We make gears and bearing rings, and want to add a strain wave reducer to our catalogue for robot labs and small arm builders. They bring their own motor, brake and drive, and their joints are already machined to the sizes below.

1. Volume is 3,000 a year. Works cost is to stay under €400 a unit.
2. Ratio is exactly 120:1, with input speed up to 4,800 rpm.
3. Output torque is 137 N m rated, 353 N m at starts and stops, and 686 N m in a rare emergency stop. The customer's drive limits it.
4. The unit alone carries the moving link, with a tilting moment of 313 N m.
5. A motor giving 2 N m continuously must hold the rated output.
6. The motor's 19 mm shaft, with a 6 mm key to DIN 6885, locates the input and takes its thrust both ways. The input's front face needs four M5 threads on a 36 mm circle, the first 50° from the keyway.
7. The fixed housing on the motor side is a flat plate with a 110 mm register and sixteen M5 bolts on a 100 mm circle. Nothing may touch the plate inside that register except the mounting face.
8. The moving link on the other side has a 142 mm register and twelve M5 bolts on a 132 mm circle. It also has four pockets, 9 mm wide and 5 mm deep, on that circle, midway between bolts and 90° apart. All customer bolts are class 12.9.
9. Overall length is at most 55 mm, including anything that stands out. Mass is at most 3 kg.
10. Backlash at the output is at most 20 seconds of arc.
11. It works indoors in any attitude. The customer closes both ends, and grease must not escape between the moving halves.
12. It ships as one unit. If the link bearing runs too tight or too loose, we must be able to correct it without scrapping rings.
13. We have no fine-pitch hobs, and we can only grind steel once it is hardened.

## Design

## What the joint asks for

At 4,800 rpm the output turns at 40 rpm, and the thin gear is bent 160 times a second. On a pitch radius of about 41 mm, 353 N m is 8.6 kN at the teeth and 686 N m is 16.7 kN. The link adds 313 N m of tilt, with no other bearing to help.

## Layout: everything round one short tube

| Choice | Taken | Alternative, and why it loses |
|---|---|---|
| Held gear | Circular spline held, flexspline drives: 240/2 = 120 | Flexspline held gives 121:1 |
| Flexspline | Hat, with its flange outward | A cup drives at its centre. On a 50 mm bolt circle, 686 N m needs 27 kN of friction, then a plate out to the link's 132 mm circle |
| Link bearing | Round the tube | Behind the unit: 42 + 23.4 = 65 mm, over the 55 allowed |
| Rows | One row of crossed rollers | A second row beside it needs about 12 mm more ring, some 0.9 kg, and breaks the 3 kg limit |
| Wave generator | Oval cam in a thin ball bearing | A plain oval: 137 N m gives 3.3 kN at the teeth and about 1.55 kN outward. At 0.1 friction on a 40 mm radius that costs 6 N m; the motor has 2 |

The mounting faces end up 42 mm apart. Four screw heads stand 4 mm out into the link's pockets, so the length is 46 mm.

## Teeth without a hob

The bought flexible bearing, 58.93 × 79.76 × 11.81, sets the flexspline's bore. Its 240 teeth lie on an 82.2 mm pitch circle, module 0.34. The circular spline has 242 on 82.9 mm. Half the difference, 0.35 mm, is how far the cam springs the tube out and in.

The flanks are S-shaped, each of two arcs. On the long axis the tips stop 0.09 mm short of the opposite roots. Each flexspline root is one full radius of 0.14 mm, because a corner there would start a fatigue crack.

The sprung tube flares towards its open end. Straight teeth would load that end first, so they are crowned on a 400 mm radius: sunk 0.1 mm at the open end and 0.025 mm at the back.

With no hob of this module, a single form cutter shapes the flexspline's teeth before hardening. They run out over a 4 mm taper onto the tube. The circular spline is open at both ends, so it is broached right through.

## The flexspline: thin enough to bend, strong enough to drive

The tube and diaphragm are 0.45 mm thick.

- **Torsion in the tube:** T/(2πr²t) = 353,000/(2π × 40.1² × 0.45) = 78 MPa, and 151 MPa at 686 N m. Shear yield at 38 HRC is about 600 MPa. The 23 mm of tube between diaphragm and teeth would buckle at about 500 MPa, by the usual thin-cylinder formula with a third taken off for flaws.
- **Bending under the teeth:** E × 3 × 0.35 × (t/2)/r² = 59 MPa for the 0.87 mm wall, before the notch effect of the roots. It rises with thickness, so a heavier wall is no cure.

In 42CrMo4 at 38 HRC, I estimate a fatigue margin of only about 1.2 at the roots at 353 N m, after shot peening. About 1.5 is usual, and a flexspline that cracks through drops the link even with the motor's brake on. The flexspline is therefore made of a cleaner, tougher steel, vacuum-remelted 34CrNiMo6. At the same 38 HRC I count on no more than 1.2 from it. The hardness for a margin of 1.5 is still to be worked out, and must be proved by fatigue tests before release.

## Carrying the link

Forty-six rollers, 7.5 × 7.3 mm, lean alternately left and right on a 111 mm circle. Half of them carry each direction. The worst roller takes 2 × 313/(0.0555 × 23) = 490 N along the axis, or 690 N on its flank. Over 5.7 mm of contact that is about 1.1 GPa, against the 4 GPa usual as a static limit.

Both rings are whole, because the preload of a split ring would depend on how hard the bolts clamp its halves. The rollers enter through an 11 mm radial hole in the inner ring, which a plug with its own piece of raceway closes. A pin with a pulling thread holds the plug, so both can be drawn and the rollers changed for another grade.

The outer ring keeps 2.25 mm between its raceway relief and its bolt holes, and 1.75 mm between the flexspline's recess and the holes.

## Bolted joints

I assume 10 kN in each M5 bolt and 0.15 friction.

| Joint | Grip | Needed at 686 N m |
|---|---|---|
| Link, 12 bolts on 132 | 18 kN | 10.4 kN |
| Housing, 16 bolts on 100 | 24 kN | 13.7 kN |

Tilt adds about 0.8 kN to the worst bolt. The four M4 screws on each side only hold the unit together until the customer's bolts are tight.

## Cam, seals and cables

Thrust at peak torque is about 2T/D × 0.07 × tan 20° = 220 N. The cam is 0.02 mm larger than the bearing's bore. That takes up the bearing's play and holds over 700 N (4.5 MPa × 1,340 mm² × 0.12).

A 110 × 122 × 6 lip seal closes the gap between the rings, and O-rings seal the two gear seats. There are no cables inside: the motor shaft fills the bore, so the customer's cables pass outside.

## Pieces

| Piece | Material | Process, and what it asks |
|---|---|---|
| Circular spline | 42CrMo4, about 30 HRC as sold | Turned from hollow bar, broached, ground from the teeth; no hardening to distort it |
| Flexspline | Vacuum-remelted 34CrNiMo6, 38 HRC until fatigue tests settle it | Forged as a hat, since solid bar would weigh 5.2 kg; turned, toothed, hardened, ground, peened by a contractor |
| Cam | 42CrMo4, quenched and tempered | Turned, keyway broached, bore and oval ground; needs an undercut for the wheel |
| Outer and inner ring | 100Cr6 | Forged, turned, drilled, hardened, ground; grooves relieved at the root |
| Loading plug | 100Cr6 | Turned, grooved, hardened, ground in its own ring |
| Flexible bearing, rollers, pin, seals, screws | – | Bought |

## Order of assembly and service

1. Set the inner ring in the outer one, feed in the rollers, then fit plug and pin. Check the preload now, while the pin can be reached.
2. Press in the lip seal.
3. Lay the flange O-ring and pass the flexspline through from behind. Round, its teeth clear the inner ring by 0.6 mm a side. Fit its four screws.
4. Press the bearing on the cam, grease it and push both into the tube.
5. Lay the second O-ring and slide the circular spline on last, turning the cam slowly, then fit its four screws. A round flexspline's tips would foul its teeth; the oval one clears them on the short axis.

For service, four M4 jacking threads push the circular spline off its seat.

## Check against the brief

| Need | Verdict |
|---|---|
| 120:1 | Met |
| 4,800 rpm | To be tested for heat and bearing life |
| 137, 353 and 686 N m | To be tested. By calculation the bolts hold and the tube neither yields nor buckles; root fatigue and tooth jumping are open |
| 313 N m tilt | Met: 1.1 GPa at the worst roller |
| 2 N m motor | To be tested. At an estimated 70% efficiency it needs 137/120/0.7 = 1.63 N m |
| Mounting sizes | Met: pilots 110 and 142 mm; 16 M5 on 100 mm, 12 on 132 mm; screw heads 7 × 4 mm in the 9 × 5 mm pockets; 19 mm bore, 6 mm keyway, four M5 threads on 36 mm from 50° |
| Clear of the housing plate | Met: the tube ends 0.5 mm short as made, about 0.4 mm when sprung |
| 55 mm, 3 kg | Met: 46 mm, about 2.7 kg |
| 20 seconds of arc | To be tested. Sets are graded for 0.002 mm at the teeth, which is 10 seconds |
| Grease kept in | To be tested |
| One unit, correctable bearing | Bearing met: pin and plug draw out to change the rollers. Shipping as one unit is open: only friction holds the wave generator until the motor shaft is in, so that hold must be proved against transport shocks, or a transit retainer added |
| No fine hob, only grinding once hardened | Met: the flexspline's teeth are form-cut before hardening, the circular spline's broached in bar of 30 HRC, which still cuts |
| €400 | Not costed: bought parts, forgings and machine hours have to be priced before release. Pre-hardened bar, forged blanks and a bought flexible bearing serve it; the flexspline's remelted steel adds to it |

The weak spots are my own trades. At 38 HRC the flexspline has little fatigue margin, even in remelted steel. Single-edge shaping of 240 gaps is slow, and the cutting time and machines for 3,000 units a year have yet to be worked out. Gears and wave generator must stay together as a matched set.

design.py (build123d, millimetres) builds the pieces and their assembly, and ends with product, the parts list, where each made piece names the folder of its shop programs. Its other words: bodies: what moves as one, the first standing still; joins: how the copies of a body hold; joints: a tree, each at 0 in the pose drawn; flexible: thin and springy; couples: gears, screws, belts and cables; order: each copy with the way it comes from, and how far; show: about six seconds of the product at work; stands: false if it is held, hung or bolted down; mounted: what a wall, door or bench holds; hosted: borne by the machine named in part_of; bends: pressed aside as the other moves; part_of: the larger machine; yearly: how many are made in a year; spec: the ratings, loads, sizes and flows of such a product; tolerances: datums, sizes and fits that matter, by piece.

FILE: design.py
"""Hat-type strain wave reducer, size 32, 120:1: 137 N m rated, 353 N m peak, 4800 rpm at the input."""
from math import asin, cos, radians, sin, sqrt, tan

from build123d import *

# Every ring has its axis along its own Z, which points to the input side.

EDGE, SMALL_EDGE = 0.5, 0.3  # chamfers on rims, pilots and bores
STEP_R = 0.5  # in the corners of bored steps
HOLE_EDGE = 0.2  # chamfer on the mouths of holes
BOLT_HOLE = 5.5  # ISO 273 clearance for the user's M5 bolts
BOLT_D, BOLT_PITCH, BOLT_CORE = 5, 0.8, 4.2
SCREW_D, SCREW_PITCH, SCREW_CORE, SCREW_HOLE = 4, 0.7, 3.3, 4.5  # ISO 4762 M4
SCREW_HEAD_D, SCREW_HEAD_H, SCREW_KEY, SCREW_SOCKET = 7, 4, 3, 2.2
SCREWS = 4
THREAD_DEPTH, CORE_DEPTH, DRILL_POINT = 8, 9.5, 118  # blind threads
CORD, CORD_ROOM, CORD_STEP = 1.5, 2, 1.2  # O-rings, squeezed 20% in a step
PILOT_PLAY = 0.02  # of each gear's ground pilot in its bearing ring

# Gearing: each turn of the cam sets the flexspline back by two teeth
FLEX_TEETH = 240
SPLINE_TEETH = FLEX_TEETH + 2
RATIO = FLEX_TEETH / (SPLINE_TEETH - FLEX_TEETH)
STROKE = 0.35  # the cam bends the flexspline so far out on its long axis and in on its short one
FLEX_PITCH_D = 82.2  # module 0.34
SPLINE_PITCH_D = FLEX_PITCH_D + 2 * STROKE
# The S-shaped flank is two arcs that meet on the pitch circle; each is given as (radius, height)
FLANK_LEAN, TOOTH_W = 12, 0.5
BACKLASH = 0.002  # 10 seconds of arc, set by grading gears and wave generators and keeping them as matched sets
FLEX_TIP, FLEX_ROOT = (0.5, 0.3), (0.55, 0.32)  # a full radius of 0.4 modules joins the flanks across each root
SPLINE_TIP, SPLINE_ROOT = (0.5, 0.25), (0.7, 0.38)  # these enclose the path of the flexspline's teeth
TIP_STOCK = 0.05  # the form cutters also size the tips
# The sprung tube flares, so its teeth are crowned on one arc: sunk 0.1 at the open end and 0.025 at the back
CROWN_R, CROWN_Z = 400, 32.5
FLEX_BAND_D = FLEX_PITCH_D + 2 * (FLEX_TIP[1] + TIP_STOCK)
SPLINE_BORE = SPLINE_PITCH_D - 2 * (SPLINE_TIP[1] + TIP_STOCK)

# Flexspline, from the back of its flange
BODY_D = 142  # output pilot, h7
LENGTH = 42
END_GAP = 0.5  # the tube's end stays clear of a flat cover on the circular spline
FLEX_L = LENGTH - END_GAP
FLANGE_T, FLANGE_BORE = 3.6, 116
SPIGOT_D, SPIGOT_L = 123, 1.6  # centres the flange in the outer ring
DIAPHRAGM_Z = FLANGE_T + SPIGOT_L  # its front is flush with the spigot's end
FLEX_BORE = 79.76  # outside of the size 32 flexible bearing
FLEX_WALL = 0.45  # tube and diaphragm
KNEE_R, RIM_R = 2, 1.5  # where the diaphragm meets tube and flange
TEETH_W, TEETH_TAPER = 13.5, 4
TEETH_Z = FLEX_L - TEETH_W
OUTER_CIRCLE, OUTER_BOLTS = 132, 12
OUTER_BOLT_START = 180 / OUTER_BOLTS
FLANGE_SCREW_L = 8  # the heads stand in pockets of the user's link

# Crossed roller bearing, full complement
RACE_D, RACE_Z = 111, 13.5
ROLLERS, ROLLER_D, ROLLER_L, ROLLER_EDGE = 46, 7.5, 7.3, 0.4  # the rollers' grade sets the preload
ROLLER_STEP = 360 / ROLLERS
ROLLER_PLAY, BUNCHED = 0.055, 9  # between neighbours; so many are pushed together to let the last one in
RACE_DEPTH = ROLLER_D / sqrt(2)  # from the roller circle to the point of each 90 degree groove
RELIEF_W, RELIEF_DEPTH = 1.6, 5.5
OUTER_W, OUTER_BORE = 23.4, 112
OUTER_RACE_Z = RACE_Z - FLANGE_T
SPIGOT_SEAT = SPIGOT_L + CORD_STEP  # an O-ring lies on its floor, under the spigot's end
FLANGE_ORING_D = SPIGOT_D - 2 * CORD
SEAL_D, SEAL_W = 122, 6  # DIN 3760 seat, H8
SEAT_DEPTH = SEAL_W + 0.2  # the seal stays under the face that the user bolts to
LIP_ROOM_D, LIP_ROOM = 118, 1
INNER_D = 110  # seal track and held pilot, h7
INNER_Z, INNER_W, INNER_BORE = 6.5, 21.5, 84
INNER_RACE_Z = RACE_Z - INNER_Z
INNER_EDGE = 0.8  # lead-in for the seal's lip, and room for the flexspline's knee
PILOT_D, PILOT_L, PILOT_DEPTH = 88, 4, 5
PLUG_D, PLUG_L, PLUG_PLAY = 11, 12.5, 0.005  # closes the rollers' way in; matched to its ring and ground flush with it
PLUG_PIN_EDGE = 0.8  # lead-in for the pin
PLUG_GRIP_D = 3  # runs into the pin's hole: a mandrel holds the plug by it, and a hook draws it
PIN_D, PIN_L, PIN_R, PIN_CORE = 4, 16, 47, 3.7  # DIN 7979 D, m6
PULL_D, PULL_DEPTH, PIN_FLAT = 3, 5, 0.1  # its pulling thread, and the flat that lets the air out
PIN_GRIP = 0.008  # the pin's own m6 oversize; each is picked to sit 0.005 to 0.01 tight in ring and plug, so it can be drawn
PLUG_PIN_X = PIN_R - INNER_BORE / 2

# Circular spline, from the face that lies on the inner ring
SPLINE_Z = INNER_Z + INNER_W
SPLINE_T = LENGTH - SPLINE_Z
INNER_CIRCLE, INNER_BOLTS = 100, 16
INNER_BOLT_START = 180 / INNER_BOLTS
SPLINE_SCREW_START = 45
SPLINE_SCREW_L = 16
COUNTERBORE_D, COUNTERBORE_DEPTH = 8, 4.5
TEETH_LEAD = 0.8  # lead-in over the teeth's whole depth

# Flexible bearing of size 32, about its middle plane, oval as it sits on the cam
WAVE_Z = 35
CAM_D = 58.93
RING_T = 1.9
WAVE_OUTER_W, WAVE_INNER_W = 11.81, 8.64
BALLS, BALL_D = 23, 7.5
BALL_CIRCLE = (CAM_D + FLEX_BORE) / 2
GROOVE_R = 0.515 * BALL_D
WAVE_PLAY = 0.02  # radial play as bought, across the diameter
CAGE_T, CAGE_BACK, CAGE_FRONT, POCKET_D = 3.5, 5.3, 1.5, 7.7
GREASE_W = 8.6  # just covers the balls

# Cam, from its back face
CAM_T, SHOULDER_D = 14, 62
SHOULDER_T = CAM_T - WAVE_INNER_W
CAM_Z = WAVE_Z + WAVE_INNER_W / 2 - CAM_T
# The thin ring grows by the cam's grip, which just takes up the bearing's play and so leaves the stroke as it is
CAM_GRIP = WAVE_PLAY  # 70 MPa in the ring; holds some 750 N against 220 N of thrust at peak torque
UNDERCUT_D, UNDERCUT_W = 57.6, 1.1  # the wheel's run-out at the shoulder
SHAFT_D, KEY_W, KEY_ACROSS = 19, 6, 21.8  # H7 bore and DIN 6885 keyway for the motor's shaft
CAM_CIRCLE, CAM_HOLES = 36, 4
CAM_HOLE_START, CAM_LONG_AXIS = 50, 110  # from the keyway

# Lip seal, from its open side
SEAL_Z = FLANGE_T + OUTER_W - SEAT_DEPTH
SEAL_WALL, SEAL_GRIP, SEAL_EDGE = 1.4, 0.1, 0.6  # rim and lips are drawn SEAL_GRIP into seat and track
LIP_Z, GARTER_D, GARTER_CORD, CASE_T = 1.5, 113.4, 1.5, 0.5
SEAL_POCKETS, SEAL_POCKET_CIRCLE, SEAL_POCKET = 24, 117, (2, 2.7, 0.4)

LONG_AXIS = 120.5
CAM_ANGLE = LONG_AXIS - CAM_LONG_AXIS
GAP_IN_MESH, TOOTH_IN_MESH = 27, 64
HELD_ANGLE = LONG_AXIS - GAP_IN_MESH * 360 / SPLINE_TEETH
OUTPUT_ANGLE = LONG_AXIS - TOOTH_IN_MESH * 360 / FLEX_TEETH
FIRST_BALL = 146  # from the long axis


def polar(r, angle):
    return r * cos(radians(angle)), r * sin(radians(angle))


def corners(sketch, *points):
    """The corners of a half section that lie at the given (radius, height) points."""
    return [v for v in sketch.vertices() if any(abs(v.X - r) + abs(v.Y - z) < 1e-6 for r, z in points)]


def race_section(z):
    """The rollers' square way at height z, with a relief at the root of each groove."""
    with BuildSketch(Plane.XZ) as way:
        with Locations((RACE_D / 2, z)):
            Rectangle(ROLLER_D, ROLLER_D, rotation=45)
            Rectangle(2 * RELIEF_DEPTH, RELIEF_W)
    return way.sketch


def blind_hole(d, core, depth, core_depth):
    """Half section of a blind hole that runs down from z = 0: chamfer, thread or bore, core and drill point."""
    with BuildSketch(Plane.XZ) as section:
        Polygon((0, 0), (0, -core_depth - core / 2 / tan(radians(DRILL_POINT / 2))), (core / 2, -core_depth), (core / 2, -depth),
                (d / 2, -depth), (d / 2, -HOLE_EDGE), (d / 2 + HOLE_EDGE, 0), align=None)
    with BuildPart() as hole:
        revolve(section.sketch, Axis.Z)
    return hole.part


def tooth_points(count, d, width, outward, inward, steps=2):
    """A ring of S-shaped flanks, anticlockwise; each arc has steps + 1 points. The first wave stands out on +X."""
    lean = radians(FLANK_LEAN)

    def arc(radius, height, way):
        turn = asin(sin(lean) + height / radius) - lean
        angles = [lean + turn * k / steps for k in range(steps + 1)]
        return [(d / 2 + way * radius * (sin(a) - sin(lean)), width / 2 - way * radius * (cos(lean) - cos(a))) for a in angles]

    falling = arc(*outward, 1)[::-1] + arc(*inward, -1)[1:]
    wave = [Vector(x, -y) for x, y in falling[::-1]] + [Vector(x, y) for x, y in falling]
    return [[p.rotate(Axis.Z, k * 360 / count) for p in wave] for k in range(count)]


def crown(z):
    """How far the flexspline's teeth are sunk at height z."""
    return CROWN_R - sqrt(CROWN_R ** 2 - (z - CROWN_Z) ** 2)


def flex_teeth(sunk, steps=2):
    return tooth_points(FLEX_TEETH, FLEX_PITCH_D - 2 * sunk, TOOTH_W, FLEX_TIP, FLEX_ROOT, steps)


def spline_gaps(steps=2):
    return tooth_points(SPLINE_TEETH, SPLINE_PITCH_D, TOOTH_W + BACKLASH, SPLINE_ROOT, SPLINE_TIP, steps)


def root_arc(wave, following):
    """The full radius that leads from one tooth's flank into the next one's, without a corner."""
    return Edge.make_tangent_arc(wave[-1], Edge.make_three_point_arc(*wave[-3:]) % 1, following[0])


def toothed_face(waves, round_roots=False):
    """Four arcs and two lands for each tooth, or one land and a round root."""
    edges = []
    for wave, following in zip(waves, waves[1:] + waves[:1]):
        arcs = [Edge.make_three_point_arc(*wave[k:k + 3]) for k in (0, 2, 5, 7)]
        between = root_arc(wave, following) if round_roots else Edge.make_line(wave[9], following[0])
        edges += [*arcs[:2], Edge.make_line(wave[4], wave[5]), *arcs[2:], between]
    return Face(Wire(edges))


def oval(d):
    """Half axes of a ring of diameter d that the cam has bent."""
    return d / 2 + STROKE, d / 2 - STROKE


def ball_places():
    angles = [FIRST_BALL + k * 360 / BALLS for k in range(BALLS)]
    return [polar(BALL_CIRCLE / 2 + STROKE * cos(radians(2 * angle)), angle) for angle in angles]


def make_circular_spline():
    bore, pilot, rim = SPLINE_BORE / 2, (PILOT_D - PILOT_PLAY) / 2, INNER_D / 2
    with BuildPart() as spline:
        with BuildSketch(Plane.XZ) as section:
            Polygon((bore, -PILOT_L), (pilot, -PILOT_L), (pilot, 0), (rim, 0), (rim, SPLINE_T), (bore, SPLINE_T), align=None)
            chamfer(corners(section, (pilot, -PILOT_L)), EDGE)
            chamfer(corners(section, (rim, 0), (rim, SPLINE_T)), SMALL_EDGE)
            chamfer(corners(section, (bore, -PILOT_L)), TEETH_LEAD)
        revolve(axis=Axis.Z)
        with Locations((0, 0, SPLINE_T)):
            with PolarLocations(INNER_CIRCLE / 2, INNER_BOLTS, INNER_BOLT_START):
                Hole(BOLT_HOLE / 2)
            with PolarLocations(INNER_CIRCLE / 2, SCREWS, SPLINE_SCREW_START):
                CounterBoreHole(SCREW_HOLE / 2, COUNTERBORE_D / 2, COUNTERBORE_DEPTH)
            with PolarLocations(INNER_CIRCLE / 2, SCREWS):  # jacking threads
                Hole(SCREW_D / 2)
        with BuildSketch(Plane.XY.offset(-PILOT_L)):
            add(toothed_face(spline_gaps()))
        extrude(amount=PILOT_L + SPLINE_T, mode=Mode.SUBTRACT)
    return spline.part


def flexspline_gaps():
    """What the cutter takes from the band, from the teeth's run-out to past the open end."""
    start, end = TEETH_Z - TEETH_TAPER, LENGTH
    with BuildPart() as gaps:
        with BuildSketch(Plane.XY.offset(start)):
            Circle(FLEX_BAND_D / 2 + EDGE)
        extrude(amount=end - start)
        sections = [Pos(0, 0, z) * toothed_face(flex_teeth(crown(z)), round_roots=True) for z in (start, (start + end) / 2, end)]
        loft(sections, clean=False, mode=Mode.SUBTRACT)
    return gaps.part


def make_flexspline():
    """Toothed tube, diaphragm and flange in one. Over its balls the wave generator springs the tube STROKE out, into the mesh,
    and STROKE in, out of it. The stroke grows from 0.27 at the teeth's back end, where the tips pass with 0.09 to spare,
    to 0.43 at the open end."""
    # Round and unsprung, as it is made, so the oval bearing is drawn STROKE into it
    bore, tube, tip = FLEX_BORE / 2, FLEX_BORE / 2 + FLEX_WALL, FLEX_BAND_D / 2
    recess, spigot, rim, back = FLANGE_BORE / 2, (SPIGOT_D - PILOT_PLAY) / 2, BODY_D / 2, DIAPHRAGM_Z - FLEX_WALL
    with BuildPart() as flexspline:
        with BuildSketch(Plane.XZ) as section:
            Polygon((recess, 0), (rim, 0), (rim, FLANGE_T), (spigot, FLANGE_T), (spigot, DIAPHRAGM_Z), (tube, DIAPHRAGM_Z),
                    (tube, TEETH_Z - TEETH_TAPER), (tip, TEETH_Z), (tip, FLEX_L), (bore, FLEX_L), (bore, back), (recess, back), align=None)
            fillet(corners(section, (tube, DIAPHRAGM_Z)), KNEE_R)
            fillet(corners(section, (bore, back)), KNEE_R + FLEX_WALL)
            fillet(corners(section, (recess, back)), RIM_R)
            chamfer(corners(section, (recess, 0), (rim, 0), (spigot, DIAPHRAGM_Z), (bore, FLEX_L)), SMALL_EDGE)
            chamfer(corners(section, (tip, FLEX_L)), EDGE)
        revolve(axis=Axis.Z)
        with PolarLocations(OUTER_CIRCLE / 2, OUTER_BOLTS, OUTER_BOLT_START):
            Hole(BOLT_HOLE / 2)
        with PolarLocations(OUTER_CIRCLE / 2, SCREWS):
            Hole(SCREW_HOLE / 2)
        add(flexspline_gaps(), clean=False, mode=Mode.SUBTRACT)
    return flexspline.part


def make_cam():
    with BuildPart() as cam:
        with BuildSketch():
            Circle(SHOULDER_D / 2)
        extrude(amount=SHOULDER_T)
        chamfer(cam.edges().sort_by(Axis.Z)[0], EDGE)
        with BuildSketch(Plane.XY.offset(SHOULDER_T)):
            Circle(UNDERCUT_D / 2)
        extrude(amount=UNDERCUT_W)
        with BuildSketch(Plane.XY.offset(SHOULDER_T + UNDERCUT_W)):
            Ellipse(*oval(CAM_D + CAM_GRIP), rotation=CAM_LONG_AXIS)
        extrude(amount=WAVE_INNER_W - UNDERCUT_W)
        chamfer(cam.edges().sort_by(Axis.Z)[-1], SMALL_EDGE)
        Hole(SHAFT_D / 2)
        chamfer([e for e in cam.edges().filter_by(GeomType.CIRCLE) if abs(e.radius - SHAFT_D / 2) < 1e-6], SMALL_EDGE)
        with Locations((0, 0, CAM_T)), PolarLocations(CAM_CIRCLE / 2, CAM_HOLES, CAM_HOLE_START):
            CounterSinkHole(BOLT_D / 2, BOLT_D / 2 + HOLE_EDGE, counter_sink_angle=90)
        with BuildSketch():
            Rectangle(KEY_ACROSS - SHAFT_D / 2, KEY_W, align=(Align.MIN, Align.CENTER))
        extrude(amount=CAM_T, mode=Mode.SUBTRACT)
    return cam.part


def make_outer_ring():
    bore, rim, seat, room = OUTER_BORE / 2, BODY_D / 2, SEAL_D / 2, LIP_ROOM_D / 2
    step, floor = SPIGOT_D / 2, OUTER_W - SEAT_DEPTH
    with BuildPart() as ring:
        with BuildSketch(Plane.XZ) as section:
            Polygon((step, 0), (rim, 0), (rim, OUTER_W), (seat, OUTER_W), (seat, floor), (room, floor), (room, floor - LIP_ROOM),
                    (bore, floor - LIP_ROOM), (bore, SPIGOT_SEAT), (step, SPIGOT_SEAT), align=None)
            chamfer(corners(section, (rim, OUTER_W)), EDGE)
            chamfer(corners(section, (step, 0), (rim, 0), (seat, OUTER_W)), SMALL_EDGE)
            fillet(corners(section, (seat, floor), (room, floor - LIP_ROOM), (step, SPIGOT_SEAT)), STEP_R)
        revolve(axis=Axis.Z)
        revolve(race_section(OUTER_RACE_Z), Axis.Z, mode=Mode.SUBTRACT)
        with Locations((0, 0, OUTER_W)), PolarLocations(OUTER_CIRCLE / 2, OUTER_BOLTS, OUTER_BOLT_START):
            CounterSinkHole(BOLT_HOLE / 2, BOLT_HOLE / 2 + HOLE_EDGE, counter_sink_angle=90)
        with Locations(Rot(180, 0, 0)), PolarLocations(OUTER_CIRCLE / 2, SCREWS):
            add(blind_hole(SCREW_D, SCREW_CORE, THREAD_DEPTH, CORE_DEPTH), mode=Mode.SUBTRACT)
    return ring.part


def make_inner_ring():
    bore, rim, pilot = INNER_BORE / 2, INNER_D / 2, PILOT_D / 2
    step, floor = pilot + CORD_ROOM, INNER_W - PILOT_DEPTH
    with BuildPart() as ring:
        with BuildSketch(Plane.XZ) as section:
            Polygon((bore, 0), (rim, 0), (rim, INNER_W), (step, INNER_W), (step, INNER_W - CORD_STEP), (pilot, INNER_W - CORD_STEP),
                    (pilot, floor), (bore, floor), align=None)
            chamfer(corners(section, (bore, 0), (rim, INNER_W)), INNER_EDGE)
            chamfer(corners(section, (rim, 0), (pilot, INNER_W - CORD_STEP)), SMALL_EDGE)
            fillet(corners(section, (step, INNER_W - CORD_STEP), (pilot, floor)), STEP_R)
        revolve(axis=Axis.Z)
        revolve(race_section(INNER_RACE_Z), Axis.Z, mode=Mode.SUBTRACT)
        with Locations((0, 0, INNER_W)):
            with PolarLocations(INNER_CIRCLE / 2, INNER_BOLTS, INNER_BOLT_START):
                add(blind_hole(BOLT_D, BOLT_CORE, THREAD_DEPTH, CORE_DEPTH), mode=Mode.SUBTRACT)
            with PolarLocations(INNER_CIRCLE / 2, SCREWS, SPLINE_SCREW_START):
                add(blind_hole(SCREW_D, SCREW_CORE, THREAD_DEPTH, CORE_DEPTH), mode=Mode.SUBTRACT)
        with BuildSketch(Plane.YZ):  # loading hole
            with Locations((0, INNER_RACE_Z)):
                Circle(PLUG_D / 2)
        extrude(amount=rim, mode=Mode.SUBTRACT)
        with Locations(Location((PIN_R, 0, 0), (180, 0, 0))):  # the pin stops on its flat floor
            CounterSinkHole(PIN_D / 2, PIN_D / 2 + HOLE_EDGE, PIN_L, counter_sink_angle=90)
    return ring.part


def make_loading_plug():
    """Along X from the inner ring's bore; its outer end carries the raceway across the loading hole."""
    back = Pos(-INNER_BORE / 2, 0, 0)
    with BuildPart() as plug:
        with BuildSketch(Plane.YZ):
            Circle((PLUG_D - PLUG_PLAY) / 2)
        extrude(amount=PLUG_L)
        chamfer(plug.edges().sort_by(Axis.X)[-1], SMALL_EDGE)
        revolve(back * race_section(0), Axis(back.position, (0, 0, 1)), mode=Mode.SUBTRACT)
        with Locations(Location((PLUG_PIN_X, 0, -PLUG_D / 2), (180, 0, 0))):
            CounterSinkHole(PIN_D / 2, PIN_D / 2 + PLUG_PIN_EDGE, counter_sink_angle=90)
        with Locations(Rot(0, -90, 0)):
            CounterSinkHole(PLUG_GRIP_D / 2, PLUG_GRIP_D / 2 + HOLE_EDGE, PLUG_PIN_X, counter_sink_angle=90)
    return plug.part


def make_plug_pin():
    with BuildPart() as pin:
        Cylinder((PIN_D + PIN_GRIP) / 2, PIN_L, align=(Align.CENTER, Align.CENTER, Align.MIN))
        chamfer(pin.edges().filter_by(GeomType.CIRCLE), PIN_D / 10)
        with Locations(Rot(180, 0, 0)):
            Hole(PULL_D / 2, PULL_DEPTH)
        with Locations((0, PIN_D / 2 - PIN_FLAT, 0)):
            Box(PIN_D, PIN_D, PIN_L, align=(Align.CENTER, Align.MIN, Align.MIN), mode=Mode.SUBTRACT)
    return pin.part


def make_roller():
    with BuildPart() as roller:
        Cylinder(ROLLER_D / 2, ROLLER_L)
        chamfer(roller.edges().filter_by(GeomType.CIRCLE), ROLLER_EDGE)
    return roller.part


def wave_ring(outside, width, side, play=0):
    """The outer (1) or inner (-1) ring of the flexible bearing, with its raceway."""
    long, short = oval(BALL_CIRCLE - side * (2 * GROOVE_R - BALL_D - play))
    with BuildPart() as groove:
        with BuildLine() as path:
            EllipticalCenterArc((0, 0), long, short, arc_size=180)
        with BuildSketch(Plane.XZ), Locations(Location((long, 0), 90)):
            Circle(GROOVE_R)
        sweep(path=path.line)
        mirror(about=Plane.XZ)
    with BuildPart() as ring:
        with BuildSketch():
            Ellipse(*oval(outside))
            Ellipse(*oval(outside - 2 * RING_T), mode=Mode.SUBTRACT)
        extrude(amount=width / 2, both=True)
        chamfer(ring.edges().filter_by(GeomType.ELLIPSE).sort_by(SortBy.LENGTH, reverse=side > 0)[:2], SMALL_EDGE)
        add(groove.part, mode=Mode.SUBTRACT)
    return ring.part


def make_wave_outer_ring():
    return wave_ring(FLEX_BORE, WAVE_OUTER_W, 1)


def make_wave_inner_ring():
    """As bought; pressed on the cam, it grows until it meets the balls."""
    return wave_ring(CAM_D + 2 * RING_T, WAVE_INNER_W, -1, WAVE_PLAY)


def make_wave_ball():
    with BuildPart() as ball:
        Sphere(BALL_D / 2)
    return ball.part


def make_wave_cage():
    with BuildPart() as cage:
        with BuildSketch(Plane.XY.offset(-CAGE_BACK)):
            Circle((BALL_CIRCLE + CAGE_T) / 2)
            Circle((BALL_CIRCLE - CAGE_T) / 2, mode=Mode.SUBTRACT)
        extrude(amount=CAGE_BACK + CAGE_FRONT)
        with PolarLocations(BALL_CIRCLE / 2, BALLS, FIRST_BALL):
            Cylinder(POCKET_D / 2, 2 * CAGE_T, rotation=(0, 90, 0), mode=Mode.SUBTRACT)
    return cage.part


def make_grease():
    with BuildPart() as grease:
        with BuildSketch(Plane.XY.offset(CAGE_FRONT)):
            Ellipse(*oval(FLEX_BORE - 2 * RING_T))
            Ellipse(*oval(CAM_D + 2 * RING_T), mode=Mode.SUBTRACT)
        extrude(amount=GREASE_W / 2 - CAGE_FRONT)
        with Locations(*ball_places()):
            Sphere(BALL_D / 2, rotation=(90, 0, 0), mode=Mode.SUBTRACT)
    return grease.part


def make_seal_case():
    rim, face = SEAL_D / 2 - CASE_T, SEAL_W - SEAL_WALL + CASE_T
    with BuildPart() as case:
        with BuildSketch(Plane.XZ):
            Polygon((rim - CASE_T, CASE_T), (rim, CASE_T), (rim, face), (GARTER_D / 2 + CASE_T, face),
                    (GARTER_D / 2 + CASE_T, face - CASE_T), (rim - CASE_T, face - CASE_T), align=None)
        revolve(axis=Axis.Z)
    return case.part


def make_seal_spring():
    with BuildPart() as spring:
        Torus(GARTER_D / 2, GARTER_CORD / 2)
    return spring.part


def make_lip_seal():
    lip, rim, web = INNER_D / 2 - SEAL_GRIP, SEAL_D / 2 + SEAL_GRIP, SEAL_W - SEAL_WALL
    garter, wall = GARTER_D / 2, SEAL_D / 2 - SEAL_WALL
    with BuildPart() as seal:
        with BuildSketch(Plane.XZ) as section:
            Polygon((wall, 0), (rim, 0), (rim, SEAL_W), (garter, SEAL_W), (garter - SEAL_EDGE, SEAL_W - SEAL_EDGE),
                    (lip, SEAL_W), (lip, SEAL_W - SEAL_EDGE / 2), (garter - GARTER_CORD / 2, web - SEAL_EDGE),  # dust lip
                    (lip, LIP_Z), (lip + SEAL_EDGE, SEAL_EDGE / 2), (garter, SEAL_EDGE / 2),  # main lip
                    (garter, web), (wall, web), align=None)
            chamfer(corners(section, (rim, 0), (rim, SEAL_W)), SEAL_EDGE)
            with Locations((garter, LIP_Z)):
                Circle(GARTER_CORD / 2, mode=Mode.SUBTRACT)
        revolve(axis=Axis.Z)
        add(make_seal_case(), mode=Mode.SUBTRACT)
        with Locations((0, 0, SEAL_W)), PolarLocations(SEAL_POCKET_CIRCLE / 2, SEAL_POCKETS):
            Box(*SEAL_POCKET, align=(Align.CENTER, Align.CENTER, Align.MAX), mode=Mode.SUBTRACT)
    return seal.part


def o_ring(bore):
    with BuildPart() as ring:
        Torus((bore + CORD) / 2, CORD / 2)
    return ring.part


def make_pilot_o_ring():
    return o_ring(PILOT_D)


def make_flange_o_ring():
    return o_ring(FLANGE_ORING_D)


def cap_screw(length):
    with BuildPart() as screw:
        Cylinder(SCREW_HEAD_D / 2, SCREW_HEAD_H, align=(Align.CENTER, Align.CENTER, Align.MIN))
        Cylinder(SCREW_D / 2, length, align=(Align.CENTER, Align.CENTER, Align.MAX))
        rims = screw.edges().filter_by(GeomType.CIRCLE).sort_by(Axis.Z)
        chamfer([rims[0], rims[-1]], SCREW_D / 10)
        with BuildSketch(Plane.XY.offset(SCREW_HEAD_H)):
            RegularPolygon(SCREW_KEY / 2, 6, major_radius=False)
        extrude(amount=-SCREW_SOCKET, mode=Mode.SUBTRACT)
    return screw.part


def make_spline_screw():
    return cap_screw(SPLINE_SCREW_L)


def make_flange_screw():
    return cap_screw(FLANGE_SCREW_L)


if __name__ == "__main__":
    unit = Location((0, 0, BODY_D / 2), (90, 0, 0))
    held, output = unit * Rot(0, 0, HELD_ANGLE), unit * Rot(0, 0, OUTPUT_ANGLE)
    wave = unit * Pos(0, 0, WAVE_Z) * Rot(0, 0, LONG_AXIS)
    roller, ball, spline_screw, flange_screw = make_roller(), make_wave_ball(), make_spline_screw(), make_flange_screw()
    roller_places = [Rot(0, 0, k * ROLLER_STEP) * Pos(RACE_D / 2, 0, RACE_Z) * Rot(0, 45 if k % 2 else -45, 0) for k in range(ROLLERS)]
    spline_screw_places = [Pos(0, 0, LENGTH - COUNTERBORE_DEPTH) * p for p in PolarLocations(INNER_CIRCLE / 2, SCREWS, SPLINE_SCREW_START)]
    flange_screw_places = [p * Rot(180, 0, 0) for p in PolarLocations(OUTER_CIRCLE / 2, SCREWS)]
    assembly = Compound(children=[
        held * Pos(0, 0, SPLINE_Z) * make_circular_spline(),  # Circular spline-1
        held * Pos(0, 0, INNER_Z) * make_inner_ring(),  # Inner ring-1
        held * Pos(INNER_BORE / 2, 0, RACE_Z) * make_loading_plug(),  # Loading plug-1
        held * Pos(PIN_R, 0, INNER_Z) * make_plug_pin(),  # Plug pin-1
        held * Pos(0, 0, SPLINE_Z - CORD_STEP / 2) * make_pilot_o_ring(),  # Pilot O-ring-1
        *[held * place * spline_screw for place in spline_screw_places],  # Spline screw
        *[held * place * roller for place in roller_places],  # Roller
        output * Pos(0, 0, FLANGE_T) * make_outer_ring(),  # Outer ring-1
        output * make_flexspline(),  # Flexspline-1
        output * Pos(0, 0, DIAPHRAGM_Z + CORD_STEP / 2) * make_flange_o_ring(),  # Flange O-ring-1
        *[output * place * flange_screw for place in flange_screw_places],  # Flange screw
        output * Pos(0, 0, SEAL_Z) * make_lip_seal(),  # Lip seal-1
        output * Pos(0, 0, SEAL_Z) * make_seal_case(),  # Seal case-1
        output * Pos(0, 0, SEAL_Z + LIP_Z) * make_seal_spring(),  # Seal spring-1
        unit * Pos(0, 0, CAM_Z) * Rot(0, 0, CAM_ANGLE) * make_cam(),  # Cam-1
        wave * make_wave_inner_ring(),  # Wave inner ring-1
        wave * make_wave_outer_ring(),  # Wave outer ring-1
        wave * make_wave_cage(),  # Wave cage-1
        *[wave * Pos(place) * ball for place in ball_places()],  # Wave ball
        wave * make_grease(),  # Grease-1
    ])


def copies(name, count):
    return [f"{name}-{k + 1}" for k in range(count)]


def across(length, angle):
    """A move in the plane of the rings."""
    x, z = polar(length, angle)
    return [x, 0, z]


def load_roller(k):
    """Roller k goes in through the loading hole and is pushed round the race to its place."""
    step = {"put": [f"Roller-{k % ROLLERS + 1}"], "path": [across(-25, HELD_ANGLE), [0, -40, 0]]}
    if k:
        step["turn"] = {"at": CENTRE, "axis": FRONT, "angle": -k * ROLLER_STEP}
    if abs(k) <= 1:  # the row is pushed together for the last rollers
        step["aside"] = {f"Roller-{side * n % ROLLERS + 1}": across(side * ROLLER_PLAY * (BUNCHED + 2 - n), HELD_ANGLE + side * n * ROLLER_STEP + 90)
                         for side in ((1, -1) if k == 0 else (-1,) if k > 0 else ()) for n in range(1, BUNCHED + 1)}
    return step


def run(turns):
    """So many turns of the cam; the rollers go round half as far as the output."""
    return {"input": 360 * turns, "rollers": -180 * turns / RATIO}


CENTRE, FRONT, BACK = [0, -RACE_Z, BODY_D / 2], [0, -1, 0], [0, 1, 0]
WAVE_BEARING = f"flexible ball bearing {CAM_D}x{FLEX_BORE}x{WAVE_OUTER_W}, radial play {WAVE_PLAY}, packed with yellow gear grease"
LIP_SEAL = f"rotary shaft seal TC {INNER_D}x{SEAL_D}x{SEAL_W} NBR"
WAVE_PARTS = ["Wave inner ring-1", "Wave outer ring-1", "Wave cage-1", *copies("Wave ball", BALLS), "Grease-1"]
SEAL_PARTS = ["Lip seal-1", "Seal case-1", "Seal spring-1"]

product = {
    "name": "Strain wave reducer, size 32, 120:1",
    "yearly": 3000,
    "part_of": "robot arm joint",
    "stands": False,
    "mounted": ["Circular spline-1"],
    "pieces": {
        "Circular spline": {"folder": "circular_spline", "material": "alloy steel 42CrMo4", "finish": "steel"},
        # Remelted under vacuum, against fatigue at the roots of its teeth
        "Flexspline": {"folder": "flexspline", "material": "alloy steel 34CrNiMo6", "finish": "steel", "flexible": True},
        "Cam": {"folder": "cam", "material": "alloy steel 42CrMo4", "finish": "steel"},
        "Outer ring": {"folder": "outer_ring", "material": "bearing steel 100Cr6", "finish": "steel"},
        "Inner ring": {"folder": "inner_ring", "material": "bearing steel 100Cr6", "finish": "steel"},
        "Loading plug": {"folder": "loading_plug", "material": "bearing steel 100Cr6", "finish": "steel"},
        "Plug pin": {"bought": f"dowel pin DIN 7979 D {PIN_D}x{PIN_L}, hardened and ground, with M{PULL_D} pulling thread and air flat",
                     "material": "bearing steel 100Cr6", "finish": "steel", "grams": 1.3},
        "Roller": {"bought": f"cylindrical roller {ROLLER_D}x{ROLLER_L}, hardened and ground", "material": "bearing steel 100Cr6", "finish": "steel", "grams": 2.5},
        "Wave inner ring": {"bought": WAVE_BEARING, "material": "bearing steel 100Cr6", "finish": "steel", "grams": 23},
        "Wave outer ring": {"bought": WAVE_BEARING, "material": "bearing steel 100Cr6", "finish": "steel", "grams": 41},
        "Wave ball": {"bought": WAVE_BEARING, "material": "bearing steel 100Cr6", "finish": "steel", "grams": 1.7},
        "Wave cage": {"bought": WAVE_BEARING, "material": "PA6-GF30", "finish": "#e8e2c8 plastic", "grams": 3},
        # The maker packs the grease himself, here and also in the teeth, the flexspline's bore and the rollers' race
        "Grease": {"bought": WAVE_BEARING, "material": "lithium-soap grease", "finish": "#f8f23c plastic", "grams": 3},
        "Lip seal": {"bought": LIP_SEAL, "material": "rubber NBR", "finish": "black rubber", "grams": 6},
        "Seal case": {"bought": LIP_SEAL, "material": "steel DC01", "finish": "steel", "grams": 11},
        "Seal spring": {"bought": LIP_SEAL, "material": "spring steel", "finish": "steel", "grams": 2},
        "Pilot O-ring": {"bought": f"ORING {PILOT_D}x{CORD}", "material": "rubber NBR"},
        "Flange O-ring": {"bought": f"ORING {FLANGE_ORING_D}x{CORD}", "material": "rubber NBR"},
        "Spline screw": {"bought": f"ISO4762 M{SCREW_D}x{SPLINE_SCREW_L}", "finish": "zinc steel"},
        "Flange screw": {"bought": f"ISO4762 M{SCREW_D}x{FLANGE_SCREW_L}", "finish": "zinc steel"},
    },
    "bodies": {
        "held side": ["Circular spline-1", "Inner ring-1", "Loading plug-1", "Plug pin-1", "Pilot O-ring-1", *copies("Spline screw", SCREWS)],
        "output side": ["Outer ring-1", "Flexspline-1", "Flange O-ring-1", *SEAL_PARTS, *copies("Flange screw", SCREWS)],
        "roller row": copies("Roller", ROLLERS),
        # The bearing's oval turns with the cam; its balls orbit and its outer ring creeps with the flexspline inside that shape
        "wave generator": ["Cam-1", *WAVE_PARTS],
    },
    "joins": [
        ["Plug pin-1", "Inner ring-1", "press"],
        ["Plug pin-1", "Loading plug-1", "press"],
        ["Lip seal-1", "Outer ring-1", "press"],
        ["Wave inner ring-1", "Cam-1", "press"],
    ],
    "tolerances": {
        "Inner ring": {"features": [{"at": [PIN_R, 0, z], "d": PIN_D, "size": "JS5"} for z in (1, PIN_L - 1)]},
        "Loading plug": {"features": [{"at": [PLUG_PIN_X, 0, PLUG_D / 4], "d": PIN_D, "size": "JS5"}]},
    },
    "joints": [
        # The motor's shaft centres the cam and takes its thrust both ways
        {"name": "input", "type": "hinge", "on": "held side", "moves": "wave generator", "at": [0, -WAVE_Z, BODY_D / 2], "axis": FRONT, "hosted": True},
        {"name": "output", "type": "hinge", "on": "held side", "moves": "output side", "at": CENTRE, "axis": FRONT},
        {"name": "rollers", "type": "hinge", "on": "held side", "moves": "roller row", "at": CENTRE, "axis": FRONT},
    ],
    "couples": [
        # The bearing only springs the flexspline; the teeth that mesh are its 240 and the 242 of the held circular spline
        {"follows": "output", "drive": "input", "ratio": -1 / RATIO, "between": ["Flexspline-1", "Wave outer ring-1"]},
    ],
    # Only the wave generator bends the flexspline in use; the circular spline meets its tips only while it is round
    "bends": [["Flexspline-1", "Wave outer ring-1"], ["Flexspline-1", "Circular spline-1"]],
    "order": [
        {"put": ["Inner ring-1"]},
        {"put": ["Outer ring-1"], "from": FRONT, "travel": 30},
        *[load_roller(k) for k in sorted(range(1 - ROLLERS // 2, ROLLERS // 2 + 1), key=abs, reverse=True)],
        # The plug's groove seats on the rollers, which stop and clock it; pin and plug are drawn again if the rollers' grade must change
        {"put": ["Loading plug-1"], "path": [across(-25, HELD_ANGLE), [0, -40, 0]]},
        {"put": ["Plug pin-1"], "from": BACK, "travel": 25},
        {"put": SEAL_PARTS, "from": FRONT, "travel": 15},
        {"put": ["Flange O-ring-1"], "from": BACK, "travel": 10},
        # The round tube passes freely through the inner ring, and its spigot enters the outer ring
        {"put": ["Flexspline-1"], "from": BACK, "travel": 45},
        # All eight screws are locked with threadlocker
        {"put": copies("Flange screw", SCREWS), "from": BACK, "travel": 15},
        {"group": "wave generator", "steps": [
            {"put": ["Cam-1"]},
            {"put": WAVE_PARTS, "from": FRONT, "travel": 15},
        ]},
        # It springs the tube oval as it goes in, and stays there by friction until the motor's shaft holds it
        {"put": ["@wave generator"], "from": FRONT, "travel": 25},
        {"put": ["Pilot O-ring-1"], "from": FRONT, "travel": 20},
        # The circular spline slides over the sprung teeth, in plain view, while the cam is turned slowly
        {"put": ["Circular spline-1"], "from": FRONT, "travel": 25},
        {"put": copies("Spline screw", SCREWS), "from": FRONT, "travel": 25},
    ],
    "show": [
        {"move": run(1), "seconds": 1.5},
        {"move": run(20), "seconds": 3, "steady": True},
        {"move": run(15), "seconds": 1.5},
    ],
    "spec": {
        "size": [BODY_D, LENGTH + SCREW_HEAD_H, BODY_D],
        "grams": 2700,
        "mates": [["Outer ring-1", f"PCD {OUTER_CIRCLE}"], ["Circular spline-1", f"PCD {INNER_CIRCLE}"], ["Cam-1", f"PCD {CAM_CIRCLE}"]],
        "loads": [
            {"joint": "output", "newton_metres": 686},  # momentary limit
            {"on": "Outer ring-1", "newtons": 3130, "way": [0, 0, -1], "at": [0, 100 - RACE_Z, BODY_D / 2]},  # 313 N m of tilt
        ],
        # No motor is fitted: the user's gives 1.63 N m for the rated output at 70% efficiency
        "work": [{"drive": "input", "by": "motor", "out": "output", "travel": 360 / RATIO, "newtons": 137000, "rated": 1630}],
    },
}
